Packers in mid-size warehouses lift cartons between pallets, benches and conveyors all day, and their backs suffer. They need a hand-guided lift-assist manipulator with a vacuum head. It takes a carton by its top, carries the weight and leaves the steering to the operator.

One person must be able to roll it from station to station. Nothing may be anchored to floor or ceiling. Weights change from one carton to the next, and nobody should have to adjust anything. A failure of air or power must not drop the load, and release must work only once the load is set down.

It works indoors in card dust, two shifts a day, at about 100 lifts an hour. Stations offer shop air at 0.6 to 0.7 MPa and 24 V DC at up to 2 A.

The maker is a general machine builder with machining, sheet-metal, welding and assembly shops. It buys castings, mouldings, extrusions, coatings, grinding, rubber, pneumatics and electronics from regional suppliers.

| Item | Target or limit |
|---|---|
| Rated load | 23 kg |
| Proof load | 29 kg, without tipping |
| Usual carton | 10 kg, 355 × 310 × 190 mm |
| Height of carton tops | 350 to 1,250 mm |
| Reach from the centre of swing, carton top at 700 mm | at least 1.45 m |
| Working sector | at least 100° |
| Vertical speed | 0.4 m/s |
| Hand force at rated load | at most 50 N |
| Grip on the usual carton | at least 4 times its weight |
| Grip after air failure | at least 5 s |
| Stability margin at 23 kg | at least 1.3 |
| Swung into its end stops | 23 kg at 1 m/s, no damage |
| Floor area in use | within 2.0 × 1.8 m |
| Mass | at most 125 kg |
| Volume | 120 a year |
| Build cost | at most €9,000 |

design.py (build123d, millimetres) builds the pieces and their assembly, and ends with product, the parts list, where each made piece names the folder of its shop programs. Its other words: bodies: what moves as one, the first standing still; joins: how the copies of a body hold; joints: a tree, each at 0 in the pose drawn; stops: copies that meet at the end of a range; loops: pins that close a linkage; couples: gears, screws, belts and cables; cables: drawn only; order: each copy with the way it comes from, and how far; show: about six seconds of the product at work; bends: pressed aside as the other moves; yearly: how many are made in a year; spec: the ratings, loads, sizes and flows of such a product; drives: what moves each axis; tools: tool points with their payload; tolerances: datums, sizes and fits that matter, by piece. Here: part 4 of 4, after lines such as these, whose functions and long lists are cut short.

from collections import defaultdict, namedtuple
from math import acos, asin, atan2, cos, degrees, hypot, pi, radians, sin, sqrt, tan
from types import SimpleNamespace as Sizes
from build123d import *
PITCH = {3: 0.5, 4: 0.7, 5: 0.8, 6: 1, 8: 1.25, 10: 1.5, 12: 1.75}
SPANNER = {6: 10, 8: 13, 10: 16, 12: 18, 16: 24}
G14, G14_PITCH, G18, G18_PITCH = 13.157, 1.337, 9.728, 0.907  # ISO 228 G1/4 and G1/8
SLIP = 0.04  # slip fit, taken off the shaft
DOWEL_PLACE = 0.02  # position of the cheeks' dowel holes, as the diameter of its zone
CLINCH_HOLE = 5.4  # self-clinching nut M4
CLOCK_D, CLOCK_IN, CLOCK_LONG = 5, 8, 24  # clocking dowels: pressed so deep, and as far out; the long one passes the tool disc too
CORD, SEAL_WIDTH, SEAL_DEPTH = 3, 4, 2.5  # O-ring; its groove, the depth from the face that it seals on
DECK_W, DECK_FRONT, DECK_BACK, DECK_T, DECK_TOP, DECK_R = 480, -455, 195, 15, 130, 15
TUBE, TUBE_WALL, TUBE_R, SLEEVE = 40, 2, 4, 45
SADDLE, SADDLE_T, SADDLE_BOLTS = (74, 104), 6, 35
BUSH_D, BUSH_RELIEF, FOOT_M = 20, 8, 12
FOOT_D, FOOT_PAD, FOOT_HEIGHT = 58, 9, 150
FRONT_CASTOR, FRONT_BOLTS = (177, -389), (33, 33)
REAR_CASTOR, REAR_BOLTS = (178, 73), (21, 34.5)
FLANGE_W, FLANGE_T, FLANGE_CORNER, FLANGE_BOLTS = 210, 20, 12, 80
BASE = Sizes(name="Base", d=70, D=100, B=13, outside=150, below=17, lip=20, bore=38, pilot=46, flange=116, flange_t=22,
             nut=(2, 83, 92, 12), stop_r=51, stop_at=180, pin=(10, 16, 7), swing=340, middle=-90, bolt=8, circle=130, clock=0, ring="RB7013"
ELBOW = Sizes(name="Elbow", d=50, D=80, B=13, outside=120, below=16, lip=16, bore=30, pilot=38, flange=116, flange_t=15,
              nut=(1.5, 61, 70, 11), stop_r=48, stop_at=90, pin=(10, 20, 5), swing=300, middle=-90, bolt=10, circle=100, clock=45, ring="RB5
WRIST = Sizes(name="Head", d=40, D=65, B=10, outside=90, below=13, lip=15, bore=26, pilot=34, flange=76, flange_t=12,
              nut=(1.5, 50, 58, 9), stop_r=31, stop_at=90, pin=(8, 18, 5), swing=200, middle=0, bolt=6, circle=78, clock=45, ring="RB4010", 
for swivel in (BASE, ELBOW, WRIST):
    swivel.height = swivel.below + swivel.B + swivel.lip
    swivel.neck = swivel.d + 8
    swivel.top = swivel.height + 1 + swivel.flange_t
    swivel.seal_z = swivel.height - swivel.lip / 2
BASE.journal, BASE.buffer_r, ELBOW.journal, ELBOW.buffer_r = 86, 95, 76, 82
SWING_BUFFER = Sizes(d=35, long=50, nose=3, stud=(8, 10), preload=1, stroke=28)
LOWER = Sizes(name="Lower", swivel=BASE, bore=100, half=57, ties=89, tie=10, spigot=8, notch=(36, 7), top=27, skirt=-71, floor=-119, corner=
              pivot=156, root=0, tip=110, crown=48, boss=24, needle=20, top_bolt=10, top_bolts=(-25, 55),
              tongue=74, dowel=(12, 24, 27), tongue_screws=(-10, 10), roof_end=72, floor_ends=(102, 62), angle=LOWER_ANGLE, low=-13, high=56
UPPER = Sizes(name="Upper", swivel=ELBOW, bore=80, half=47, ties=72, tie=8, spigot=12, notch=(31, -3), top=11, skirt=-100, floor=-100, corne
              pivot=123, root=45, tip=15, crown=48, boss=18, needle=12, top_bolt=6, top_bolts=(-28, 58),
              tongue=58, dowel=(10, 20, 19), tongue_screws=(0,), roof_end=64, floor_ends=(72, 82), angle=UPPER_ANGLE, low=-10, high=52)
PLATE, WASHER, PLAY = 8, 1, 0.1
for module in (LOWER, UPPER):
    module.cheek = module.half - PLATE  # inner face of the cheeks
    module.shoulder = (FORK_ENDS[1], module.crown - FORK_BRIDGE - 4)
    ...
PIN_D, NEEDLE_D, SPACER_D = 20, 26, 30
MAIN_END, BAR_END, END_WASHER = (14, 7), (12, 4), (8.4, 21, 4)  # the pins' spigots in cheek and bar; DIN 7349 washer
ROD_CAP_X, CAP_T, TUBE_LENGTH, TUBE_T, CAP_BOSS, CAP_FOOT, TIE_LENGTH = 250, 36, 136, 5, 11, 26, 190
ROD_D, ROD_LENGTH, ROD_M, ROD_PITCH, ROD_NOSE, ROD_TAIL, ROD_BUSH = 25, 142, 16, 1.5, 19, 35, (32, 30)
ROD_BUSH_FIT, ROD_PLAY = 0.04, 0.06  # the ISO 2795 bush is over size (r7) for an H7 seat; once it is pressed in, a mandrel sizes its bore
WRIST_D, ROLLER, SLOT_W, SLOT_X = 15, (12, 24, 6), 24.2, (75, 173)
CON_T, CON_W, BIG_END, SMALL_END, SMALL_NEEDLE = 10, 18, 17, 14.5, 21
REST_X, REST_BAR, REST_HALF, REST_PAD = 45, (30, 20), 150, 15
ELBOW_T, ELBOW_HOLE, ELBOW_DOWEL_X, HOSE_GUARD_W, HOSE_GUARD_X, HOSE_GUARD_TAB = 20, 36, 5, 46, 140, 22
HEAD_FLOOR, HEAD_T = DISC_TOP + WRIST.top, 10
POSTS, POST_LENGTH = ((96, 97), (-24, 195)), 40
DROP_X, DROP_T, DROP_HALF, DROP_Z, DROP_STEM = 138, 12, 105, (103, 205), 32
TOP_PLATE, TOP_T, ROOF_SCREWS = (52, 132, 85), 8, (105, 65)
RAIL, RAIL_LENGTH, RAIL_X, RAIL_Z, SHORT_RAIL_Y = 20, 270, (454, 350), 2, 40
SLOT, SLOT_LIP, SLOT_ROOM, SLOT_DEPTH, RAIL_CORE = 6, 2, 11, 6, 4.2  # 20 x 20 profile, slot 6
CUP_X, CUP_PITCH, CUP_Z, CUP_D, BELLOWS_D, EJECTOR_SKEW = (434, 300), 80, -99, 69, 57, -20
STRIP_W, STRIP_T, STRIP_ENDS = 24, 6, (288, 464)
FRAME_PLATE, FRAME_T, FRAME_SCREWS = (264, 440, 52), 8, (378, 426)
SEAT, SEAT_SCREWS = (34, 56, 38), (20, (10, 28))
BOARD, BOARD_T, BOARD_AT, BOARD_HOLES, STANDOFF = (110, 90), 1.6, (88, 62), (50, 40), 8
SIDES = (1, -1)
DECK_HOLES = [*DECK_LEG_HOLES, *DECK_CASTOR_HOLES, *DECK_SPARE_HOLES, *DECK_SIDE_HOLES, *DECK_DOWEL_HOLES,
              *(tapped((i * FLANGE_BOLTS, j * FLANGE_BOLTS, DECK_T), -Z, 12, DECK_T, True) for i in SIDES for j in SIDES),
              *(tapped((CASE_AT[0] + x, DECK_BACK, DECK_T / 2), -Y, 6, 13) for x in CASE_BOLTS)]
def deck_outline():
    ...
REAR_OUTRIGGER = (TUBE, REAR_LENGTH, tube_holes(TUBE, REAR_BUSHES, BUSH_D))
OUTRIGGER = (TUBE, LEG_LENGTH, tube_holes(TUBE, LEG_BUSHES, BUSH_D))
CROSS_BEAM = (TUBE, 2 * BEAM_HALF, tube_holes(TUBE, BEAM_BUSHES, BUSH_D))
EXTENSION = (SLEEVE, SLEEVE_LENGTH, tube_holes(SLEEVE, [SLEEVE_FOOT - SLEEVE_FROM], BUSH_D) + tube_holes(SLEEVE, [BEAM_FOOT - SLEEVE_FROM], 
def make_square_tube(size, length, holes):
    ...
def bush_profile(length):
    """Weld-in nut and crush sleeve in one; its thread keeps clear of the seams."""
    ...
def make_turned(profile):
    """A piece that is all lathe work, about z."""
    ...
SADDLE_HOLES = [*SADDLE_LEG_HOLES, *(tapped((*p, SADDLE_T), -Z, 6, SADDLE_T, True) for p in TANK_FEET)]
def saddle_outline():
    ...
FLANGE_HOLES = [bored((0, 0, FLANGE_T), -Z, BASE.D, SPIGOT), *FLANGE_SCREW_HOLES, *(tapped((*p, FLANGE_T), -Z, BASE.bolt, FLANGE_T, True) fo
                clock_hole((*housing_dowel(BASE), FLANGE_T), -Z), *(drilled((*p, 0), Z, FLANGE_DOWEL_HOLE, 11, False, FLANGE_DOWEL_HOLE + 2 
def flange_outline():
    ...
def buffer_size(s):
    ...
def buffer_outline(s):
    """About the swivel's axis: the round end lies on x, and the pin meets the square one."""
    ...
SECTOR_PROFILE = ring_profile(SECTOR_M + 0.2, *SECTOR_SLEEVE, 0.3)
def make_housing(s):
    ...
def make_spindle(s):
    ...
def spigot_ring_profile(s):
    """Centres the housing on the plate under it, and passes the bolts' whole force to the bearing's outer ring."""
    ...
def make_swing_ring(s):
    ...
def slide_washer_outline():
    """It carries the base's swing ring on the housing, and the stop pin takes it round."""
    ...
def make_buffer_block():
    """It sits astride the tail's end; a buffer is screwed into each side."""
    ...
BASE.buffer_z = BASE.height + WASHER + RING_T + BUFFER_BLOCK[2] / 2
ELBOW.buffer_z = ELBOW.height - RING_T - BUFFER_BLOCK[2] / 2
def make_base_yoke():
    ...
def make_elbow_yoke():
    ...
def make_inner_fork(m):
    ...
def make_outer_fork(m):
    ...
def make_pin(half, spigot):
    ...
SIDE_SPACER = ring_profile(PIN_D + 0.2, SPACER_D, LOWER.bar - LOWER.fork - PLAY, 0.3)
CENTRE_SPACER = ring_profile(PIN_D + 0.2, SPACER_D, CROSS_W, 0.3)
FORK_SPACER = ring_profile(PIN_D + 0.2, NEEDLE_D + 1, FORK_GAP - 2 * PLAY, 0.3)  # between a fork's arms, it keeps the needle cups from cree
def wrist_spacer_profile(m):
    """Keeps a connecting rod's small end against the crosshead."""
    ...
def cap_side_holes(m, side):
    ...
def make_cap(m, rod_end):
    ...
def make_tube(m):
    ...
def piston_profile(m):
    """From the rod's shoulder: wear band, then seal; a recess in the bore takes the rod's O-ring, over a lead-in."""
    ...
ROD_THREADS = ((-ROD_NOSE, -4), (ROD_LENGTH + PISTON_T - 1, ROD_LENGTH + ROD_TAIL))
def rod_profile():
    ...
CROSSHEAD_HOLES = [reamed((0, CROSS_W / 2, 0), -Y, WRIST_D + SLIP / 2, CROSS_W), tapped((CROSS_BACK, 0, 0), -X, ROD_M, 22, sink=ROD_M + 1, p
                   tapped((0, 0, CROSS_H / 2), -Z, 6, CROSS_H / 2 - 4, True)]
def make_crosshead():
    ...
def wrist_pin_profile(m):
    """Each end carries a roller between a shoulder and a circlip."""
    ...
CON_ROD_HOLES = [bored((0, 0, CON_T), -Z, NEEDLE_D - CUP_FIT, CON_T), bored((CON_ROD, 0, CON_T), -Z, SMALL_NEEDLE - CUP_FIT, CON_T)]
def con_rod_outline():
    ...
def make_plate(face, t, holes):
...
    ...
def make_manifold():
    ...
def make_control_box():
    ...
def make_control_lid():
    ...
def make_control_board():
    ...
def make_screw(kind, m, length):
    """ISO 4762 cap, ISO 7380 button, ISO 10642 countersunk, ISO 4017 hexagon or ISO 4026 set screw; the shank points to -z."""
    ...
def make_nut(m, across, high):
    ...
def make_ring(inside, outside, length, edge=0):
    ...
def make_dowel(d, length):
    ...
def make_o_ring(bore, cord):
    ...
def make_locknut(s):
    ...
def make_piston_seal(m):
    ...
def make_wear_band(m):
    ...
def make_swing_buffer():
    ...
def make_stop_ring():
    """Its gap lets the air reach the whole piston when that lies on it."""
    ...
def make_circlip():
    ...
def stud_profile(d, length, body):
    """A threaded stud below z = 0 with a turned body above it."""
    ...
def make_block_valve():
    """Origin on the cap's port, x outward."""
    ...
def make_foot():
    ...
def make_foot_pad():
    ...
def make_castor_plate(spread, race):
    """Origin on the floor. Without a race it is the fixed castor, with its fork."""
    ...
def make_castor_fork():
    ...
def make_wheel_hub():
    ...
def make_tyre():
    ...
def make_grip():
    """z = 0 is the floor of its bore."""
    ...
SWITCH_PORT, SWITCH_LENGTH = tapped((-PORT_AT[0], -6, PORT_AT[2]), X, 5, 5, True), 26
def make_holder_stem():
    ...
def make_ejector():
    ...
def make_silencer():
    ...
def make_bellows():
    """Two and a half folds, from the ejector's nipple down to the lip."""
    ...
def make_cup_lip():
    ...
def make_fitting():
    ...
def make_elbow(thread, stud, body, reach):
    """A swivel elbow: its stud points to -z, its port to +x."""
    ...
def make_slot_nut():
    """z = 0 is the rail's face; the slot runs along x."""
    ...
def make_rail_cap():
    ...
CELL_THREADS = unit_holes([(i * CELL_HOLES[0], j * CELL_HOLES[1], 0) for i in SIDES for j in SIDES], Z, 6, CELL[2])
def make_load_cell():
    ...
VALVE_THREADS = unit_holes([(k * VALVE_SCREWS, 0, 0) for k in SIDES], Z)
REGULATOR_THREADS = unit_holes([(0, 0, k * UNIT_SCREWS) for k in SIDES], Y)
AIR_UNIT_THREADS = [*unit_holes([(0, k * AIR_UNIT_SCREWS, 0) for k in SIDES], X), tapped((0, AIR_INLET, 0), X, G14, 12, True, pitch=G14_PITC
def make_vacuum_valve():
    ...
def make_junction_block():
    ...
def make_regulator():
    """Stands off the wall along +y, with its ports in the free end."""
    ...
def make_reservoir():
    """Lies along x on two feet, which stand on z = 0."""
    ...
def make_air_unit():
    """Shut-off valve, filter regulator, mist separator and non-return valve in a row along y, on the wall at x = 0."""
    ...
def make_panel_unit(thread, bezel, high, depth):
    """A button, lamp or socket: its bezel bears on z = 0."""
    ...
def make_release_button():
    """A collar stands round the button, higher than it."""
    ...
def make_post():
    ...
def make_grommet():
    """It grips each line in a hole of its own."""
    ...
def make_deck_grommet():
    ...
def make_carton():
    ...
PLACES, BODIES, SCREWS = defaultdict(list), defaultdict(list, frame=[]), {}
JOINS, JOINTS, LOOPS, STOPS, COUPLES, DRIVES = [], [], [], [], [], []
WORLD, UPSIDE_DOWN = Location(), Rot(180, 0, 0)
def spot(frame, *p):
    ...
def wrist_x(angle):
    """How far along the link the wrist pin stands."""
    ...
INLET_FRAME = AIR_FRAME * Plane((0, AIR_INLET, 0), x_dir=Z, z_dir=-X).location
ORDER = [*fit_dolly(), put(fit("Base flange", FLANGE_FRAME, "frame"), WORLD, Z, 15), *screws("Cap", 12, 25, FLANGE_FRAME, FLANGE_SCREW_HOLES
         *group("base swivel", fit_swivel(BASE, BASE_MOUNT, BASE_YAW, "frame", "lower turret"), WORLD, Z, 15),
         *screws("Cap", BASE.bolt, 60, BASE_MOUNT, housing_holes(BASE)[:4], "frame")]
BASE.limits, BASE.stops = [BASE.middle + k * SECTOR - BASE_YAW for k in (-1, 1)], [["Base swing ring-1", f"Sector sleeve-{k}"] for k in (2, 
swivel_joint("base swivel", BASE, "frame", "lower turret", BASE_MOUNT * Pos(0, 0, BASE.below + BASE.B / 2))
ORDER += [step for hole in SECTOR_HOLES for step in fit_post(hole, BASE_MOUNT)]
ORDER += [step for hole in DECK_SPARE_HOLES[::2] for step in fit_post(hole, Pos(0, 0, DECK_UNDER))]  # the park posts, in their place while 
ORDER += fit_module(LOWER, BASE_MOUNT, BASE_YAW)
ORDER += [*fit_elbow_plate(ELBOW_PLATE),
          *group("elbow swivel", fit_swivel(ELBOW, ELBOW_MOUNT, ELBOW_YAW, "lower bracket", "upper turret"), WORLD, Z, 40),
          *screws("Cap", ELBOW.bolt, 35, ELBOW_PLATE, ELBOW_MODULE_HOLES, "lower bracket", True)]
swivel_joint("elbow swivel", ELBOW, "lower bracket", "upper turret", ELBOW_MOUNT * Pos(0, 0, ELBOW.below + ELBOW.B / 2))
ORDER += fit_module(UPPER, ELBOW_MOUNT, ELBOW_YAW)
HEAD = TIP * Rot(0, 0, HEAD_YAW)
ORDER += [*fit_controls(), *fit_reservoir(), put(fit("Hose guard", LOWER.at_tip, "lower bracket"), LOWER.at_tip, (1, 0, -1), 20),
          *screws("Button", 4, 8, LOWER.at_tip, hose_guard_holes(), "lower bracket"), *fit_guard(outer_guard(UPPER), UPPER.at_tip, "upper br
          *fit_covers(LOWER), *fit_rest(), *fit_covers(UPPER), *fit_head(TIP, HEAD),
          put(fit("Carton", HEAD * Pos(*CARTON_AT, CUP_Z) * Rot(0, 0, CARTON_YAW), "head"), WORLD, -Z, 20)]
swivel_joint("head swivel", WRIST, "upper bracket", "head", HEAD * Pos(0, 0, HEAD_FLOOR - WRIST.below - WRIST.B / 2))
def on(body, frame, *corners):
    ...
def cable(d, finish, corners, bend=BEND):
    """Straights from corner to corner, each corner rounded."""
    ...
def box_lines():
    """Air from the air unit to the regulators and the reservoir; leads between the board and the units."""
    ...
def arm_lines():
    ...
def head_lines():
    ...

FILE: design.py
def shop_hose():
    inlet = spot(INLET_FRAME, 30, 0, 11)
    lying = [(-1083, 409, 60), (-1112, 268, 8), (-990, 120, 8), (-801, 70, 8), (-689, 88, 38), (-606, 80, 100), (-541, 12, 12), (-424, -92, 8), (-310, -34, 14), (-259, 28, 90), (-250, 62, 165)]
    return cable(15, "#dcd9d6 plastic", on("frame", WORLD, *lying, (-248, 120, 262), (*inlet[:2], 262), inlet), 4)


UNIT_BASE = HEAD_FLOOR + HEAD_T
VALVE_Z = UNIT_BASE + 31
CABLES = [shop_hose(), *box_lines(), *arm_lines(), *head_lines()]


def copies(piece, shape):
    return [place * shape for place in PLACES[piece]]


def screw_copies(piece):
    return copies(piece, make_screw(*SCREWS[piece]))


if __name__ == "__main__":
    assembly = Compound(children=[
        *copies("Deck", make_plate(deck_outline(), DECK_T, DECK_HOLES)),  # Deck
        *copies("Outrigger", make_square_tube(*OUTRIGGER)),  # Outrigger
        *copies("Cross beam", make_square_tube(*CROSS_BEAM)),  # Cross beam
        *copies("Rear outrigger", make_square_tube(*REAR_OUTRIGGER)),  # Rear outrigger
        *copies("Saddle", make_plate(saddle_outline(), SADDLE_T, SADDLE_HOLES)),  # Saddle
        *copies("Extension", make_square_tube(*EXTENSION)),  # Extension
        *copies("Bush", make_turned(bush_profile(TUBE))),  # Bush
        *copies("Long bush", make_turned(bush_profile(SLEEVE))),  # Long bush
        *copies("Foot", make_foot()),  # Foot
        *copies("Foot pad", make_foot_pad()),  # Foot pad
        *copies("Swivel castor", make_castor_plate(FRONT_BOLTS, True)),  # Swivel castor
        *copies("Castor fork", make_castor_fork()),  # Castor fork
        *copies("Fixed castor", make_castor_plate(REAR_BOLTS, False)),  # Fixed castor
        *copies("Swivel castor hub", make_wheel_hub()),  # Swivel castor hub
        *copies("Swivel castor tyre", make_tyre()),  # Swivel castor tyre
        *copies("Fixed castor hub", make_wheel_hub()),  # Fixed castor hub
        *copies("Fixed castor tyre", make_tyre()),  # Fixed castor tyre
        *copies("Base flange", make_plate(flange_outline(), FLANGE_T, FLANGE_HOLES)),  # Base flange
        *copies("Base housing", make_housing(BASE)),  # Base housing
        *copies("Base spindle", make_spindle(BASE)),  # Base spindle
        *copies("Base spigot ring", make_turned(spigot_ring_profile(BASE))),  # Base spigot ring
        *copies("Base bearing inner ring", make_ring(BASE.d, (BASE.d + BASE.D) / 2 - PLAY, BASE.B, 0.3)),  # Base bearing inner ring
        *copies("Base bearing outer ring", make_ring((BASE.d + BASE.D) / 2 + PLAY, BASE.D, BASE.B, 0.3)),  # Base bearing outer ring
        *copies("Base locknut", make_locknut(BASE)),  # Base locknut
        *copies("Base dust seal", make_o_ring(BASE.neck - 5, CORD)),  # Base dust seal
        *copies("Elbow housing", make_housing(ELBOW)),  # Elbow housing
        *copies("Elbow spindle", make_spindle(ELBOW)),  # Elbow spindle
        *copies("Elbow spigot ring", make_turned(spigot_ring_profile(ELBOW))),  # Elbow spigot ring
        *copies("Elbow bearing inner ring", make_ring(ELBOW.d, (ELBOW.d + ELBOW.D) / 2 - PLAY, ELBOW.B, 0.3)),  # Elbow bearing inner ring
        *copies("Elbow bearing outer ring", make_ring((ELBOW.d + ELBOW.D) / 2 + PLAY, ELBOW.D, ELBOW.B, 0.3)),  # Elbow bearing outer ring
        *copies("Elbow locknut", make_locknut(ELBOW)),  # Elbow locknut
        *copies("Elbow dust seal", make_o_ring(ELBOW.neck - 5, CORD)),  # Elbow dust seal
        *copies("Head housing", make_housing(WRIST)),  # Head housing
        *copies("Head spindle", make_spindle(WRIST)),  # Head spindle
        *copies("Head spigot ring", make_turned(spigot_ring_profile(WRIST))),  # Head spigot ring
        *copies("Head bearing inner ring", make_ring(WRIST.d, (WRIST.d + WRIST.D) / 2 - PLAY, WRIST.B, 0.3)),  # Head bearing inner ring
        *copies("Head bearing outer ring", make_ring((WRIST.d + WRIST.D) / 2 + PLAY, WRIST.D, WRIST.B, 0.3)),  # Head bearing outer ring
        *copies("Head locknut", make_locknut(WRIST)),  # Head locknut
        *copies("Head dust seal", make_o_ring(WRIST.neck - 5, CORD)),  # Head dust seal
        *copies("Lower inner fork", make_inner_fork(LOWER)),  # Lower inner fork
        *copies("Lower outer fork", make_outer_fork(LOWER)),  # Lower outer fork
        *copies("Lower main pin", make_pin(LOWER.cheek, MAIN_END)),  # Lower main pin
        *copies("Lower bar pin", make_pin(LOWER.bar, BAR_END)),  # Lower bar pin
        *copies("Lower rod cap", make_cap(LOWER, True)),  # Lower rod cap
        *copies("Lower head cap", make_cap(LOWER, False)),  # Lower head cap
        *copies("Lower tube", make_tube(LOWER)),  # Lower tube
        *copies("Lower piston", make_turned(piston_profile(LOWER))),  # Lower piston
        *copies("Lower wrist pin", make_turned(wrist_pin_profile(LOWER))),  # Lower wrist pin
        *copies("Lower cover", make_cover(LOWER)),  # Lower cover
        *copies("Lower channel", make_channel(LOWER)),  # Lower channel
        *copies("Lower piston seal", make_piston_seal(LOWER)),  # Lower piston seal
        *copies("Lower wear band", make_wear_band(LOWER)),  # Lower wear band
        *copies("Lower cap seal", make_o_ring(LOWER.bore - 6, CORD)),  # Lower cap seal
        *copies("Upper inner fork", make_inner_fork(UPPER)),  # Upper inner fork
        *copies("Upper outer fork", make_outer_fork(UPPER)),  # Upper outer fork
        *copies("Upper main pin", make_pin(UPPER.cheek, MAIN_END)),  # Upper main pin
        *copies("Upper bar pin", make_pin(UPPER.bar, BAR_END)),  # Upper bar pin
        *copies("Upper rod cap", make_cap(UPPER, True)),  # Upper rod cap
        *copies("Upper head cap", make_cap(UPPER, False)),  # Upper head cap
        *copies("Upper tube", make_tube(UPPER)),  # Upper tube
        *copies("Upper piston", make_turned(piston_profile(UPPER))),  # Upper piston
        *copies("Upper wrist pin", make_turned(wrist_pin_profile(UPPER))),  # Upper wrist pin
        *copies("Upper cover", make_cover(UPPER)),  # Upper cover
        *copies("Upper channel", make_channel(UPPER)),  # Upper channel
        *copies("Upper piston seal", make_piston_seal(UPPER)),  # Upper piston seal
        *copies("Upper wear band", make_wear_band(UPPER)),  # Upper wear band
        *copies("Upper cap seal", make_o_ring(UPPER.bore - 6, CORD)),  # Upper cap seal
        *copies("Piston rod", make_turned(rod_profile())),  # Piston rod
        *copies("Crosshead", make_crosshead()),  # Crosshead
        *copies("Connecting rod", make_plate(con_rod_outline(), CON_T, CON_ROD_HOLES)),  # Connecting rod
        *copies("Lower root cheek left", make_root_cheek(LOWER, 1)),  # Lower root cheek left
        *copies("Lower tip cheek left", make_tip_cheek(LOWER, 1)),  # Lower tip cheek left
        *copies("Lower root cheek right", make_root_cheek(LOWER, -1)),  # Lower root cheek right
        *copies("Lower tip cheek right", make_tip_cheek(LOWER, -1)),  # Lower tip cheek right
        *copies("Upper root cheek left", make_root_cheek(UPPER, 1)),  # Upper root cheek left
        *copies("Upper tip cheek left", make_tip_cheek(UPPER, 1)),  # Upper tip cheek left
        *copies("Upper root cheek right", make_root_cheek(UPPER, -1)),  # Upper root cheek right
        *copies("Upper tip cheek right", make_tip_cheek(UPPER, -1)),  # Upper tip cheek right
        *copies("Parallel bar", make_link_plate(bar_outline(), BAR_HOLES)),  # Parallel bar
        *copies("Side spacer", make_turned(SIDE_SPACER)),  # Side spacer
        *copies("Centre spacer", make_turned(CENTRE_SPACER)),  # Centre spacer
        *copies("Cover bridge", make_cover_bridge()),  # Cover bridge
        *copies("Channel stay", make_stay(LOWER.channel)),  # Channel stay
        *copies("Lower hose rail", make_stay(LOWER.cheek)),  # Lower hose rail
        *copies("Upper hose rail", make_stay(UPPER.cheek)),  # Upper hose rail
        *copies("Rest bar", make_rest_bar()),  # Rest bar
        *copies("Rest pad", make_plate(rest_pad_outline(), REST_PAD, [])),  # Rest pad
        *copies("Head buffer", make_plate(buffer_outline(WRIST), buffer_size(WRIST)[1], [])),  # Head buffer
        *copies("Base swing ring", make_swing_ring(BASE)),  # Base swing ring
        *copies("Elbow swing ring", make_swing_ring(ELBOW)),  # Elbow swing ring
        *copies("Slide washer", make_plate(slide_washer_outline(), WASHER, [])),  # Slide washer
        *copies("Buffer block", make_buffer_block()),  # Buffer block
        *copies("Swing buffer", make_swing_buffer()),  # Swing buffer
        *copies("Base yoke", make_base_yoke()),  # Base yoke
        *copies("Elbow yoke", make_elbow_yoke()),  # Elbow yoke
        *copies("Fork guard", make_fork_guard()),  # Fork guard
        *copies("Hose guard", make_hose_guard()),  # Hose guard
        *copies("Elbow plate", make_plate(elbow_plate_outline(), ELBOW_T, ELBOW_HOLES)),  # Elbow plate
        *copies("Tool disc", make_tool_disc()),  # Tool disc

        *copies("Needle bearing 20x20", make_ring(PIN_D + SLIP, NEEDLE_D, 20, 0.4)),  # Needle bearing 20x20
        *copies("Needle bearing 20x12", make_ring(PIN_D + SLIP, NEEDLE_D, 12, 0.4)),  # Needle bearing 20x12
        *copies("Needle bearing 20x10", make_ring(PIN_D + SLIP, NEEDLE_D, 10, 0.4)),  # Needle bearing 20x10
        *copies("Needle bearing 15x10", make_ring(WRIST_D + SLIP, SMALL_NEEDLE, 10, 0.4)),  # Needle bearing 15x10
        *copies("Thrust washer", make_ring(PIN_D + 0.2, 32, WASHER)),  # Thrust washer
        *copies("Pin washer", make_ring(*END_WASHER)),  # Pin washer
        *copies("Roller inner ring", make_ring(ROLLER[0], 15.8, ROLLER[2])),  # Roller inner ring
        *copies("Roller outer ring", make_ring(16.3, ROLLER[1], ROLLER[2])),  # Roller outer ring
        *copies("Circlip", make_circlip()),  # Circlip
        *copies("Rod bush", make_ring(ROD_D + ROD_PLAY, ROD_BUSH[0] + ROD_BUSH_FIT, ROD_BUSH[1], 0.5)),  # Rod bush
        *copies("Rod seal", make_o_ring(15.5, 2)),  # Rod seal
        *copies("Stop ring", make_stop_ring()),  # Stop ring
        *copies("Piston nut", make_nut(ROD_M, SPANNER[ROD_M], 8)),  # Piston nut
        *copies("Breather", make_turned(stud_profile(G18, 6, [(6, 0), (6, 4, 1)]))),  # Breather
        *copies("Block valve", make_block_valve()),  # Block valve
        *copies("Head floor", make_plate(head_floor_outline(), HEAD_T, FLOOR_HOLES)),  # Head floor
        *copies("Head rib", make_plate(rib_outline(), HEAD_T, RIB_HOLES)),  # Head rib
        *copies("Drop plate", make_plate(drop_plate_outline(), DROP_T, DROP_HOLES)),  # Drop plate
        *copies("Top plate", make_plate(top_plate_outline(), TOP_T, TOP_HOLES)),  # Top plate
        *copies("Bar clamp", make_clamp_half(clamp_outline(), CLAMP_HOLES)),  # Bar clamp
        *copies("Clamp cap", make_clamp_half(clamp_cap_outline(), CLAMP_CAP_HOLES)),  # Clamp cap
        *copies("Handlebar", make_handlebar()),  # Handlebar
        *copies("Grip", make_grip()),  # Grip
        *copies("Head box", make_head_box()),  # Head box
        *copies("Hood", make_hood()),  # Hood
        *copies("Box post", make_post()),  # Box post
        *copies("Cell seat", make_plate(seat_outline(), SEAT[2], SEAT_HOLES)),  # Cell seat
        *copies("Frame plate", make_plate(frame_plate_outline(), FRAME_T, FRAME_HOLES)),  # Frame plate
        *copies("Stop arm", make_plate(stop_arm_outline(), DROP_T, ARM_HOLES)),  # Stop arm
        *copies("Stop sleeve", make_turned(CATCH_PROFILE)),  # Stop sleeve
        *copies("Control panel", make_control_panel()),  # Control panel
        *copies("Load cell", make_load_cell()),  # Load cell
        *copies("Cross rail", make_rail(RAIL_LENGTH, RAIL_HOLES)),  # Cross rail
        *copies("Short rail", make_rail(SHORT_RAIL, SHORT_RAIL_HOLES)),  # Short rail
        *copies("Manifold", make_manifold()),  # Manifold
        *copies("Holder strip", make_plate(strip_outline(), STRIP_T, STRIP_HOLES)),  # Holder strip
        *copies("Slot nut", make_slot_nut()),  # Slot nut
        *copies("Rail cap", make_rail_cap()),  # Rail cap
        *copies("Port plug", make_turned(stud_profile(G18, 7, [(7, 0), (7, 3, 1)]))),  # Port plug
        *copies("Push-in fitting", make_fitting()),  # Push-in fitting
        *copies("Push-in elbow", make_elbow(5, 4, 11, 16)),  # Push-in elbow
        *copies("Holder stem", make_holder_stem()),  # Holder stem
        *copies("Ejector", make_ejector()),  # Ejector
        *copies("Silencer", make_silencer()),  # Silencer
        *copies("Bellows", make_bellows()),  # Bellows
        *copies("Cup lip", make_cup_lip()),  # Cup lip
        *copies("Vacuum valve", make_vacuum_valve()),  # Vacuum valve
        *copies("Vacuum switch", make_turned(stud_profile(5, 4, [(5.5, 0), (5.5, SWITCH_LENGTH, 1)]))),  # Vacuum switch
        *copies("Junction block", make_junction_block()),  # Junction block
        *copies("Stop button", make_panel_unit(22, 36, 26, 32)),  # Stop button
        *copies("Push button", make_panel_unit(16, 15, 7, 24)),  # Push button
        *copies("Release button", make_release_button()),  # Release button
        *copies("Run lamp", make_panel_unit(16, 15, 7, 24)),  # Run lamp
        *copies("Power switch", make_panel_unit(16, 15, 7, 24)),  # Power switch
        *copies("Supply socket", make_turned(stud_profile(8, 13, [(5, 0), (5, 2)]))),  # Supply socket
        *copies("Panel nut M22", make_nut(22, 26, 3)),  # Panel nut M22
        *copies("Panel nut M16", make_nut(16, 19, 3)),  # Panel nut M16
        *copies("Panel nut M8", make_nut(8, 11, 3)),  # Panel nut M8
        *copies("Control box", make_control_box()),  # Control box
        *copies("Control lid", make_control_lid()),  # Control lid
        *copies("Control board", make_control_board()),  # Control board
        *copies("Air unit", make_air_unit()),  # Air unit
        *copies("Pressure regulator", make_regulator()),  # Pressure regulator
        *copies("Reservoir", make_reservoir()),  # Reservoir
        *copies("Inlet elbow", make_elbow(G14, 9, 18, 30)),  # Inlet elbow
        *copies("Grommet", make_grommet()),  # Grommet
        *copies("Deck grommet", make_deck_grommet()),  # Deck grommet
        *copies("Bulkhead union", make_turned(stud_profile(16, 24, [(10, 0), (10, 5), (7, 5), (7, 10)]))),  # Bulkhead union
        *copies("Standoff", make_ring(3, 4.2, STANDOFF)),  # Standoff
        *copies("Clinch nut M4", make_turned([(2, -0.9), (CLINCH_HOLE / 2, -0.9), (CLINCH_HOLE / 2, 0), (3.95, 0), (3.95, 2), (2, 2)])),  # Clinch nut M4
        *copies("Dowel 5x16", make_dowel(CLOCK_D, 2 * CLOCK_IN)),  # Dowel 5x16
        *copies("Dowel 5x24", make_dowel(CLOCK_D, CLOCK_LONG)),  # Dowel 5x24
        *copies("Dowel 8x18", make_dowel(8, 18)),  # Dowel 8x18
        *copies("Dowel 10x16", make_dowel(10, 16)),  # Dowel 10x16
        *copies("Dowel 10x20", make_dowel(10, 20)),  # Dowel 10x20
        *copies("Dowel 12x24", make_dowel(12, 24)),  # Dowel 12x24
        *copies("Sector sleeve", make_turned(SECTOR_PROFILE)),  # Sector sleeve
        *copies("Lower wrist spacer", make_turned(wrist_spacer_profile(LOWER))),  # Lower wrist spacer
        *copies("Upper wrist spacer", make_turned(wrist_spacer_profile(UPPER))),  # Upper wrist spacer
        *copies("Fork spacer", make_turned(FORK_SPACER)),  # Fork spacer
        *copies("Root guard", make_root_guard()),  # Root guard
        *copies("Feed plug", make_turned(stud_profile(5, 4, [(4, 0), (4, 3, 0.5)]))),  # Feed plug
        *copies("Nut M12", make_nut(12, SPANNER[12], 10.8)),  # Nut M12
        *copies("Nut M8", make_nut(8, SPANNER[8], 6.8)),  # Nut M8
        *copies("Carton", make_carton()),  # Carton
        *screw_copies("Button screw M4x8"),  # Button screw M4x8
        *screw_copies("Button screw M8x20"),  # Button screw M8x20
        *screw_copies("Cap screw M3x6"),  # Cap screw M3x6
        *screw_copies("Cap screw M4x12"),  # Cap screw M4x12
        *screw_copies("Cap screw M4x16"),  # Cap screw M4x16
        *screw_copies("Cap screw M4x25"),  # Cap screw M4x25
        *screw_copies("Cap screw M5x14"),  # Cap screw M5x14
        *screw_copies("Cap screw M5x20"),  # Cap screw M5x20
        *screw_copies("Cap screw M5x25"),  # Cap screw M5x25
        *screw_copies("Cap screw M6x12"),  # Cap screw M6x12
        *screw_copies("Cap screw M6x20"),  # Cap screw M6x20
        *screw_copies("Cap screw M6x25"),  # Cap screw M6x25
        *screw_copies("Cap screw M6x50"),  # Cap screw M6x50
        *screw_copies("Cap screw M8x25"),  # Cap screw M8x25
        *screw_copies("Cap screw M8x60"),  # Cap screw M8x60
        *screw_copies("Cap screw M8x190"),  # Cap screw M8x190
        *screw_copies("Cap screw M10x12"),  # Cap screw M10x12
        *screw_copies("Cap screw M10x25"),  # Cap screw M10x25
        *screw_copies("Cap screw M10x30"),  # Cap screw M10x30
        *screw_copies("Cap screw M10x35"),  # Cap screw M10x35
        *screw_copies("Cap screw M10x190"),  # Cap screw M10x190
        *screw_copies("Cap screw M12x25"),  # Cap screw M12x25
        *screw_copies("Hex screw M6x12"),  # Hex screw M6x12
        *screw_copies("Hex screw M12x30"),  # Hex screw M12x30
        *screw_copies("Hex screw M12x45"),  # Hex screw M12x45
        *screw_copies("Set screw M6x8"),  # Set screw M6x8
        *screw_copies("Sunk screw M4x16"),  # Sunk screw M4x16
        *screw_copies("Sunk screw M5x12"),  # Sunk screw M5x12
        *screw_copies("Sunk screw M5x16"),  # Sunk screw M5x16
        *screw_copies("Sunk screw M6x16"),  # Sunk screw M6x16
        *screw_copies("Sunk screw M8x20"),  # Sunk screw M8x20
    ])


def made(folder, material, finish, **more):
    return {"folder": folder, "material": material, "finish": finish, **more}


def bought(name, finish=None, material=None, grams=None, **more):
    return {"bought": name, **{key: value for key, value in (("finish", finish), ("material", material), ("grams", grams)) if value}, **more}


def thread(male, d, pitch, a, b):
    return {"male": male, "d": d, "pitch": pitch, "from": [0, 0, a], "to": [0, 0, b]}


def inside_threads(holes):
    return [{"male": False, "d": h.d, "pitch": h.pitch, "from": list(h.at), "to": list(h.at + h.along * h.depth)} for h in holes]


def dowel_places(holes):
    """Both dowels of a cheek are pressed in it and a push fit in the cap, so each pair is reamed in one set-up to a close position."""
    return {"features": [{"at": list(h.at + h.along * PLATE / 2), "position": DOWEL_PLACE} for h in holes if h.kind == "ream"]}


def lifts(lower, upper):
    """The pistons' travel that raises the two links by these angles."""
    return {f"{m.name.lower()} piston": round(wrist_x(m.angle + angle) - wrist_x(m.angle), 1) for m, angle in ((LOWER, lower), (UPPER, upper))}


ALU, SHEET_ALU, PROFILE_ALU, MILD, SHAFT = "aluminium 6061-T6", "aluminium 5052-H32", "aluminium 6063-T6", "mild steel S235", "hardened shaft steel"
PIN_STEEL, RUBBER, URETHANE = "bearing steel 100Cr6", "rubber NBR", "rubber PU"
BRIGHT, WHITE, BLACK = "aluminium", "#f1eff0 paint", "#1c1c1e plastic"
STANDARDS = {"Cap": "ISO4762", "Button": "ISO7380", "Sunk": "ISO10642", "Hex": "ISO4017", "Set": "ISO4026"}
SWIVEL_CASTOR, FIXED_CASTOR = "swivel castor 75 mm with brake, 80 kg", "fixed castor 75 mm, 80 kg"
GRIPPER, CUP = "compact vacuum ejector with stem and silencer, 25 l/min, -75 kPa", "bellows suction cup 65 with soft lip"

product = {
    "name": "Pneumatic lift-assist arm with vacuum head, on a dolly",
    "yearly": 120,
    "pieces": {
        "Deck": made("deck", MILD, "zinc steel"),
        "Outrigger": made("outrigger", MILD, "zinc steel"),
        "Cross beam": made("cross_beam", MILD, "zinc steel"),
        "Rear outrigger": made("rear_outrigger", MILD, "zinc steel"),
        "Saddle": made("saddle", MILD, "zinc steel"),
        "Extension": made("extension", MILD, "zinc steel"),
        "Bush": made("bush", MILD, "zinc steel", threads=[thread(False, FOOT_M, PITCH[FOOT_M], BUSH_RELIEF, TUBE - BUSH_RELIEF)]),
        "Long bush": made("long_bush", MILD, "zinc steel", threads=[thread(False, FOOT_M, PITCH[FOOT_M], BUSH_RELIEF, SLEEVE - BUSH_RELIEF)]),
        "Foot": bought("levelling foot M12 x 120, 58 mm pad", "chrome", "steel", 190, threads=[thread(True, FOOT_M, PITCH[FOOT_M], 30, FOOT_HEIGHT)]),
        "Foot pad": bought("levelling foot M12 x 120, 58 mm pad", "black rubber", "rubber", 25),
        "Swivel castor": bought(SWIVEL_CASTOR, "chrome", "steel", 200),
        "Castor fork": bought(SWIVEL_CASTOR, "chrome", "steel", 180),
        "Fixed castor": bought(FIXED_CASTOR, "chrome", "steel", 240),
        "Swivel castor hub": bought(SWIVEL_CASTOR, "#a8231c plastic", "PA6", 40),
        "Swivel castor tyre": bought(SWIVEL_CASTOR, "black rubber", "rubber", 70),
        "Fixed castor hub": bought(FIXED_CASTOR, "#a8231c plastic", "PA6", 40),
        "Fixed castor tyre": bought(FIXED_CASTOR, "black rubber", "rubber", 70),
        "Base flange": made("base_flange", ALU, "#cfcdbb paint"),
        "Base housing": made("base_housing", ALU, BRIGHT),
        "Base spindle": made("base_spindle", "steel C45", "blackened steel"),
        "Base spigot ring": made("base_spigot_ring", ALU, BRIGHT),
        "Base bearing inner ring": bought(f"crossed roller bearing {BASE.ring}", "steel", "steel", 175),
        "Base bearing outer ring": bought(f"crossed roller bearing {BASE.ring}", "steel", "steel", 175),
        "Base locknut": bought(f"locknut DIN 981 {BASE.km}", "steel", "steel", 240, threads=[thread(False, BASE.d, BASE.nut[0], 0, BASE.nut[3])]),
        "Base dust seal": bought(f"ORING {BASE.neck - 5}x{CORD}"),
        "Elbow housing": made("elbow_housing", ALU, BRIGHT),
        "Elbow spindle": made("elbow_spindle", "steel C45", "blackened steel"),
        "Elbow spigot ring": made("elbow_spigot_ring", ALU, BRIGHT),
        "Elbow bearing inner ring": bought(f"crossed roller bearing {ELBOW.ring}", "steel", "steel", 135),
        "Elbow bearing outer ring": bought(f"crossed roller bearing {ELBOW.ring}", "steel", "steel", 135),
        "Elbow locknut": bought(f"locknut DIN 981 {ELBOW.km}", "steel", "steel", 140, threads=[thread(False, ELBOW.d, ELBOW.nut[0], 0, ELBOW.nut[3])]),
        "Elbow dust seal": bought(f"ORING {ELBOW.neck - 5}x{CORD}"),
        "Head housing": made("head_housing", ALU, BRIGHT),
        "Head spindle": made("head_spindle", "steel C45", "blackened steel"),
        "Head spigot ring": made("head_spigot_ring", ALU, BRIGHT),
        "Head bearing inner ring": bought(f"crossed roller bearing {WRIST.ring}", "steel", "steel", 75),
        "Head bearing outer ring": bought(f"crossed roller bearing {WRIST.ring}", "steel", "steel", 75),
        "Head locknut": bought(f"locknut DIN 981 {WRIST.km}", "steel", "steel", 85, threads=[thread(False, WRIST.d, WRIST.nut[0], 0, WRIST.nut[3])]),
        "Head dust seal": bought(f"ORING {WRIST.neck - 5}x{CORD}"),
        "Lower inner fork": made("lower_inner_fork", ALU, "#2b2d30 paint"),
        "Lower outer fork": made("lower_outer_fork", ALU, "#2b2d30 paint"),
        "Lower main pin": made("lower_main_pin", PIN_STEEL, "steel"),
        "Lower bar pin": made("lower_bar_pin", PIN_STEEL, "steel"),
        "Lower rod cap": made("lower_rod_cap", ALU, BRIGHT),
        "Lower head cap": made("lower_head_cap", ALU, BRIGHT),
        "Lower tube": made("lower_tube", ALU, BRIGHT),
        "Lower piston": made("lower_piston", ALU, BRIGHT),
        "Lower wrist pin": made("lower_wrist_pin", PIN_STEEL, "steel"),
        "Lower cover": made("lower_cover", SHEET_ALU, WHITE),
        "Lower channel": made("lower_channel", SHEET_ALU, "#4a4448 paint"),
        "Lower piston seal": bought(f"low-friction piston cup seal {LOWER.bore}, NBR", "black rubber", "rubber NBR", 9),
        "Lower wear band": bought(f"split wear band {LOWER.bore} x 8", "white plastic", "acetal (POM)", 6, flexible=True),
        "Lower cap seal": bought(f"ORING {LOWER.bore - 6}x{CORD}"),
        "Upper inner fork": made("upper_inner_fork", ALU, "#2b2d30 paint"),
        "Upper outer fork": made("upper_outer_fork", ALU, "#2b2d30 paint"),
        "Upper main pin": made("upper_main_pin", PIN_STEEL, "steel"),
        "Upper bar pin": made("upper_bar_pin", PIN_STEEL, "steel"),
        "Upper rod cap": made("upper_rod_cap", ALU, BRIGHT),
        "Upper head cap": made("upper_head_cap", ALU, BRIGHT),
        "Upper tube": made("upper_tube", ALU, BRIGHT),
        "Upper piston": made("upper_piston", ALU, BRIGHT),
        "Upper wrist pin": made("upper_wrist_pin", PIN_STEEL, "steel"),
        "Upper cover": made("upper_cover", SHEET_ALU, WHITE),
        "Upper channel": made("upper_channel", SHEET_ALU, "#4a4448 paint"),
        "Upper piston seal": bought(f"low-friction piston cup seal {UPPER.bore}, NBR", "black rubber", "rubber NBR", 9),
        "Upper wear band": bought(f"split wear band {UPPER.bore} x 8", "white plastic", "acetal (POM)", 6, flexible=True),
        "Upper cap seal": bought(f"ORING {UPPER.bore - 6}x{CORD}"),
        "Piston rod": made("piston_rod", SHAFT, "chrome", threads=[thread(True, ROD_M, ROD_PITCH, *ends) for ends in ROD_THREADS]),
        "Crosshead": made("crosshead", "steel C45", "blackened steel", threads=inside_threads(CROSSHEAD_HOLES[1:2])),
        "Connecting rod": made("connecting_rod", "steel C45", "blackened steel"),
        "Lower root cheek left": made("lower_root_cheek_left", "wear steel 450 HB", "blackened steel"),
        "Lower tip cheek left": made("lower_tip_cheek_left", "structural steel S355", "blackened steel"),
        "Lower root cheek right": made("lower_root_cheek_right", "wear steel 450 HB", "blackened steel"),
        "Lower tip cheek right": made("lower_tip_cheek_right", "structural steel S355", "blackened steel"),
        "Upper root cheek left": made("upper_root_cheek_left", "wear steel 450 HB", "blackened steel"),
        "Upper tip cheek left": made("upper_tip_cheek_left", ALU, BRIGHT),
        "Upper root cheek right": made("upper_root_cheek_right", "wear steel 450 HB", "blackened steel"),
        "Upper tip cheek right": made("upper_tip_cheek_right", ALU, BRIGHT),
        "Parallel bar": made("parallel_bar", "structural steel S355", "blackened steel"),
        "Side spacer": made("side_spacer", "acetal (POM)", "white plastic"),
        "Centre spacer": made("centre_spacer", "acetal (POM)", "white plastic"),
        "Cover bridge": made("cover_bridge", ALU, BRIGHT),
        "Channel stay": made("channel_stay", ALU, BRIGHT),
        "Lower hose rail": made("lower_hose_rail", ALU, BRIGHT),
        "Upper hose rail": made("upper_hose_rail", ALU, BRIGHT),
        "Rest bar": made("rest_bar", PROFILE_ALU, BRIGHT),
        "Rest pad": made("rest_pad", RUBBER, "black rubber"),
        "Head buffer": made("head_buffer", URETHANE, "black rubber"),
        "Base swing ring": made("base_swing_ring", "wear steel 450 HB", "blackened steel"),
        "Elbow swing ring": made("elbow_swing_ring", "wear steel 450 HB", "blackened steel"),
        "Slide washer": made("slide_washer", "acetal (POM)", BLACK),
        "Buffer block": made("buffer_block", ALU, BRIGHT),
        "Swing buffer": bought("cellular polyurethane buffer 35 x 50 on a plate with M8 stud, 30 J at 28 mm and 2.6 kN", "#d9a441 plastic", "foam", 36,
                               threads=[thread(True, 8, PITCH[8], 0, -SWING_BUFFER.stud[1])]),
        "Base yoke": made("base_yoke", ALU, BRIGHT),
        "Elbow yoke": made("elbow_yoke", ALU, BRIGHT),
        "Fork guard": made("fork_guard", SHEET_ALU, "#4a4448 paint"),
        "Hose guard": made("hose_guard", SHEET_ALU, "#4a4448 paint"),
        "Elbow plate": made("elbow_plate", ALU, BRIGHT),
        "Tool disc": made("tool_disc", ALU, BRIGHT),
        "Needle bearing 20x20": bought("drawn-cup needle bearing HK2020", "steel", "steel", 24),
        "Needle bearing 20x12": bought("drawn-cup needle bearing HK2012", "steel", "steel", 14),
        "Needle bearing 20x10": bought("drawn-cup needle bearing HK2010", "steel", "steel", 12),
        "Needle bearing 15x10": bought("drawn-cup needle bearing HK1510", "steel", "steel", 9),
        "Thrust washer": bought("polymer thrust washer 20 x 32 x 1", "#55585c plastic", "acetal (POM)", 1),
        "Pin washer": bought("heavy washer DIN 7349 8.4 x 21 x 4", "zinc steel", "steel", 9),
        "Roller inner ring": bought("BEARING 6901"),
        "Roller outer ring": bought("BEARING 6901"),
        "Circlip": bought("circlip DIN 471 12 x 1", "blackened steel", "spring steel", 0.5, flexible=True),
        "Rod bush": bought("sintered bronze bush ISO 2795 25 x 32 x 30", "bronze", "sintered bronze", 62),
        "Rod seal": bought("ORING 15.5x2"),
        "Stop ring": bought("split urethane bumper ring 54 x 72 x 3", "#d9a441 plastic", "TPU", 6),
        "Piston nut": bought("ISO4035 M16x1.5"),
        "Breather": bought("flat sintered breather G1/8", "bronze", "brass", 6, threads=[thread(True, G18, G18_PITCH, 0, -6)]),
        "Block valve": bought("block valve, 2/2 piloted solenoid, normally closed, G1/4, 6 mm bore, with manual bleed, 24 V 2.4 W", "#8d9196 plastic", "aluminium", 130,
                              threads=[{"male": True, "d": G14, "pitch": G14_PITCH, "from": [0, 0, 0], "to": [-10, 0, 0]}]),
        "Head floor": made("head_floor", ALU, BRIGHT),
        "Head rib": made("head_rib", ALU, BRIGHT),
        "Drop plate": made("drop_plate", ALU, BRIGHT),
        "Top plate": made("top_plate", ALU, BRIGHT),
        "Bar clamp": made("bar_clamp", ALU, BRIGHT),
        "Clamp cap": made("clamp_cap", ALU, BRIGHT),
        "Handlebar": made("handlebar", "stainless steel 304", "chrome"),
        "Grip": bought("push-on grip for 20 mm tube", "black rubber", "rubber", 22),
        "Head box": made("head_box", SHEET_ALU, "#d9d8d6 paint"),
        "Hood": made("hood", SHEET_ALU, "#fbfbfd paint"),
        "Box post": bought("hexagon spacer M4 x 40, male and female", "zinc steel", "steel", 12,
                           threads=[thread(True, 4, PITCH[4], 0, -8), thread(False, 4, PITCH[4], POST_LENGTH, POST_LENGTH - 10)]),
        "Cell seat": made("cell_seat", ALU, BRIGHT),
        "Frame plate": made("frame_plate", ALU, BRIGHT),
        "Stop arm": made("stop_arm", ALU, BRIGHT),
        "Stop sleeve": made("stop_sleeve", "steel C45", "zinc steel"),
        "Control panel": made("control_panel", SHEET_ALU, "#d9d8d6 paint"),
        "Load cell": bought("single-point load cell 50 kg, 2 mV/V", "aluminium", "aluminium", 160, threads=inside_threads(CELL_THREADS)),
        "Cross rail": made("cross_rail", PROFILE_ALU, BRIGHT),
        "Short rail": made("short_rail", PROFILE_ALU, BRIGHT),
        "Manifold": made("manifold", PROFILE_ALU, BRIGHT),
        "Holder strip": made("holder_strip", ALU, "#1c1c1e paint"),
        "Slot nut": bought("T-slot nut M5 for slot 6", "zinc steel", "steel", 2, threads=[thread(False, 5, PITCH[5], -0.4, 0.8 - SLOT_DEPTH)]),
        "Rail cap": bought("end cap for 20 x 20 profile", BLACK, "PA6", 1.5),
        "Port plug": bought("blanking plug G1/8 with seal", "chrome", "brass", 7, threads=[thread(True, G18, G18_PITCH, 0, -7)]),
        "Push-in fitting": bought("push-in fitting M5 for 4 mm tube", "#2a3f8f plastic", "brass", 4, threads=[thread(True, 5, PITCH[5], 0, -4)]),
        "Push-in elbow": bought("push-in swivel elbow M5 for 6 mm tube", "#1f2c66 plastic", "PBT-GF30", 5, threads=[thread(True, 5, PITCH[5], 0, -4)]),
        "Holder stem": bought(GRIPPER, BLACK, "aluminium", 15, threads=[thread(True, 8, PITCH[8], 0, 15)]),
        "Ejector": bought(GRIPPER, "#e9e0cc plastic", "PA6-GF30", 45, threads=inside_threads([SWITCH_PORT])),
        "Silencer": bought(GRIPPER, "#1b2140 plastic", "PP", 6),
        "Bellows": bought(CUP, "#35b01e plastic", "TPU", 15),
        "Cup lip": bought(CUP, "#1d3f86 plastic", "TPU", 7),
        "Vacuum valve": bought("3/2 solenoid valve, normally open, 24 V 2.4 W", "#8d9196 plastic", "aluminium", 110, threads=inside_threads(VALVE_THREADS)),
        "Vacuum switch": bought("miniature vacuum switch M5, closes at -40 kPa, 24 V", BLACK, "PBT-GF30", 8, threads=[thread(True, 5, PITCH[5], 0, -4)]),
        "Junction block": bought("sensor junction block, 12-core trunk, 8 keyed M8 sockets", "#d8b21c plastic", "PA6", 90),
        "Stop button": bought("emergency stop button 22 mm, latching, 24 V 3 A", "#c81e1e plastic", "PA6", 35, threads=[thread(True, 22, 1, 0, -12)]),
        "Push button": bought("push button 16 mm, 24 V 1 A", BLACK, "PA6", 9, threads=[thread(True, 16, 1, 0, -12)]),
        "Release button": bought("push button 16 mm with guard collar, 24 V 1 A", "#d8b21c plastic", "PA6", 12, threads=[thread(True, 16, 1, 0, -12)]),
        "Run lamp": bought("pilot lamp 16 mm, green, 24 V 0.5 W", "#2fa84f plastic", "PC", 8, threads=[thread(True, 16, 1, 0, -12)]),
        "Power switch": bought("latching power switch 16 mm, 24 V 3 A", BLACK, "PA6", 10, threads=[thread(True, 16, 1, 0, -12)]),
        "Supply socket": bought("DC panel socket 5.5 x 2.1, 24 V 3 A", "chrome", "brass", 5, threads=[thread(True, 8, 1, 0, -8)]),
        "Panel nut M22": bought("panel nut M22 x 1", "chrome", "brass", 5.4, threads=[thread(False, 22, 1, 0, 3)]),
        "Panel nut M16": bought("panel nut M16 x 1", "chrome", "brass", 2.9, threads=[thread(False, 16, 1, 0, 3)]),
        "Panel nut M8": bought("panel nut M8 x 1", "chrome", "brass", 1.0, threads=[thread(False, 8, 1, 0, 3)]),
        "Control box": made("control_box", SHEET_ALU, "#d9d8d6 paint"),
        "Control lid": made("control_lid", SHEET_ALU, "#d9d8d6 paint"),
        "Control board": made("control_board", "FR4", "green plastic"),
        "Air unit": bought("air unit G1/4: lockable shut-off valve, 5 um filter regulator, mist separator, 24 V pressure switch, non-return valve", "#c9ccd0 plastic", "aluminium", 660,
                           threads=inside_threads(AIR_UNIT_THREADS)),
        "Pressure regulator": bought("electro-pneumatic regulator 0 to 0.9 MPa, 0 to 10 V, 24 V 3 W", "#c9ccd0 plastic", "aluminium", 330, threads=inside_threads(REGULATOR_THREADS)),
        "Reservoir": bought("air reservoir 5 l with feet and drain cock, 1.6 MPa", "steel", "stainless steel 304", 3600),
        "Inlet elbow": bought("hose elbow G1/4", "brass", "brass", 55, threads=[thread(True, G14, G14_PITCH, 0, -9)]),
        "Grommet": bought("split six-way cable grommet for a 40 mm hole", "black rubber", "rubber", 11),
        "Deck grommet": bought("split six-way cable grommet for a 50 mm hole", "black rubber", "rubber", 35),
        "Bulkhead union": bought("push-in bulkhead union M16 x 1 for 8 mm tube", "chrome", "brass", 30, threads=[thread(True, 16, 1, 0, -12)]),
        "Standoff": bought("STANDOFF M3x8"),
        "Clinch nut M4": bought("CLINCH M4"),
        "Dowel 5x16": bought("hardened dowel pin ISO 8734 5 x 16", "steel", PIN_STEEL, 2.5),
        "Dowel 5x24": bought("hardened dowel pin ISO 8734 5 x 24", "steel", PIN_STEEL, 3.7),
        "Dowel 8x18": bought("hardened dowel pin ISO 8734 8 x 18", "steel", PIN_STEEL, 7),
        "Dowel 10x16": bought("hardened dowel pin ISO 8734 10 x 16", "steel", PIN_STEEL, 10),
        "Dowel 10x20": bought("hardened dowel pin ISO 8734 10 x 20", "steel", PIN_STEEL, 12),
        "Dowel 12x24": bought("hardened dowel pin ISO 8734 12 x 24", "steel", PIN_STEEL, 21),
        "Sector sleeve": made("sector_sleeve", "steel C45", "zinc steel"),
        "Lower wrist spacer": made("lower_wrist_spacer", "acetal (POM)", "white plastic"),
        "Upper wrist spacer": made("upper_wrist_spacer", "acetal (POM)", "white plastic"),
        "Fork spacer": made("fork_spacer", "acetal (POM)", "white plastic"),
        "Root guard": made("root_guard", SHEET_ALU, "#4a4448 paint"),
        "Feed plug": bought("blanking plug M5 with gasket", "chrome", "brass", 2, threads=[thread(True, 5, PITCH[5], 0, -4)]),
        "Nut M12": bought("ISO4032 M12"),
        "Nut M8": bought("ISO4032 M8"),
        "Carton": bought("filled carton, 10 kg", "#b48c50 paint", "card", 10000, prop=True),
        **{piece: bought(f"{STANDARDS[kind]} M{m}x{length}", "zinc steel") for piece, (kind, m, length) in SCREWS.items()},
    },
    "bodies": dict(BODIES),
    # Every screw but those of the four posts goes in with medium thread locker, which is listed for the locknuts and the piston rods only
    "joins": JOINS,
    "tolerances": {
        **{f"{m.name} {end} cap": dowel_places(h for side in SIDES for h in cap_side_holes(m, side)) for m in (LOWER, UPPER) for end in ("rod", "head")},
        **{f"{m.name} {end} cheek {hand}": dowel_places(cheek_holes(m, x, side)[1:])
           for m in (LOWER, UPPER) for end, x in (("root", ROOT_DOWEL), ("tip", TIP_DOWEL)) for side, hand in zip(SIDES, ("left", "right"))},
    },
    # Wherever base, elbow and head then stand, the weight that holds the dolly down is 2.4 times what tips it with 10 kg, 1.5 times with 23 kg
    # and 1.3 times with the proof load of 29 kg. That is at full reach ahead; behind, the rear outrigger gives 4 times with 23 kg.
    "joints": sorted(JOINTS, key=lambda joint: "castor" in joint["name"]),
    "stops": STOPS,
    "bends": [[buffer, f"{s.name} yoke-1"] for s in (BASE, ELBOW) for buffer in s.buffers],
    "loops": LOOPS,
    "couples": COUPLES,
    "drives": DRIVES,
    "tools": [{"on": "Frame plate-1", "at": spot(HEAD, sum(CUP_X) / 2, 0, CUP_Z), "payload_kg": 23}],

    # Supply: 24 V DC, 2 A at most, from an outside adapter through the socket and the power switch to J1; fuse F1 on the board. 5 V, 0.1 A, from U1.
    # Lifts: J6 (lower) and J5 (upper) give 24 V, 0.12 A and a 0 to 10 V set point to the two regulators, whose air reaches the cylinders through the block valves.
    # Brakes: J4 (lower) and J3 (upper) drive the normally closed block valves, 24 V, 0.1 A each. Their 24 V runs through the stop button, which so locks both cylinders.
    # Head: J2 and the 12-core cable reach the junction block: vacuum valve (24 V, 0.1 A, not cut by the stop button), vacuum switches, load cell, buttons, lamp.
    # Grip: each cup keeps its own ejector and has its own switch, all six in series. Lift is given only when all have sealed; if one lets go the buzzer sounds,
    # and the other five still hold 660 N at -40 kPa. Release is obeyed only while the load cell reads that the load is set down.
    # J7 reads the air unit's pressure switch. Air: 0.6 to 0.7 MPa from the shop's hose. Ejectors, regulators and reservoir all lie behind the non-return valve.
    # When the air fails the buzzer sounds and the block valves stay open. The reservoir's 5 l, from 0.6 to 0.3 MPa, run the ejectors (150 l/min) for 6 s to set down;
    # under 0.47 MPa the full load sinks by itself, while the cups still hold. The regulators follow the load cell down, and the block valves shut on the empty arm's pressure.
    # Without power, or before service, each cylinder is let down at its block valve's bleed; the reservoir empties through the ejectors.
    "cables": CABLES,
    "order": ORDER,
    "show": [
        {"move": lifts(-12, -4), "seconds": 1},
        {"move": lifts(12, 30), "seconds": 1.5},
        {"move": {"base swivel": -55, "elbow swivel": 40, "head swivel": -50}, "seconds": 1.5},
        {"move": lifts(-26, 4), "seconds": 1},
        {"move": {"base swivel": 0, "elbow swivel": 0, "head swivel": 0, **lifts(0, 0)}, "seconds": 1.5},
    ],
    "spec": {
        "grams": 95000,
        "volts": 24,
        "watts": 19,
        "loads": [{"in": m.tube, "bar": 7} for m in (LOWER, UPPER)],
        "flows": [{"of": "air", "bar": 5, "in": spot(m.caps[1], 15 - CAP_T, 0, 0), "out": spot(m.caps[1], m.spigot + 2, 0, 22), "bore": 6} for m in (LOWER, UPPER)],
    },
}
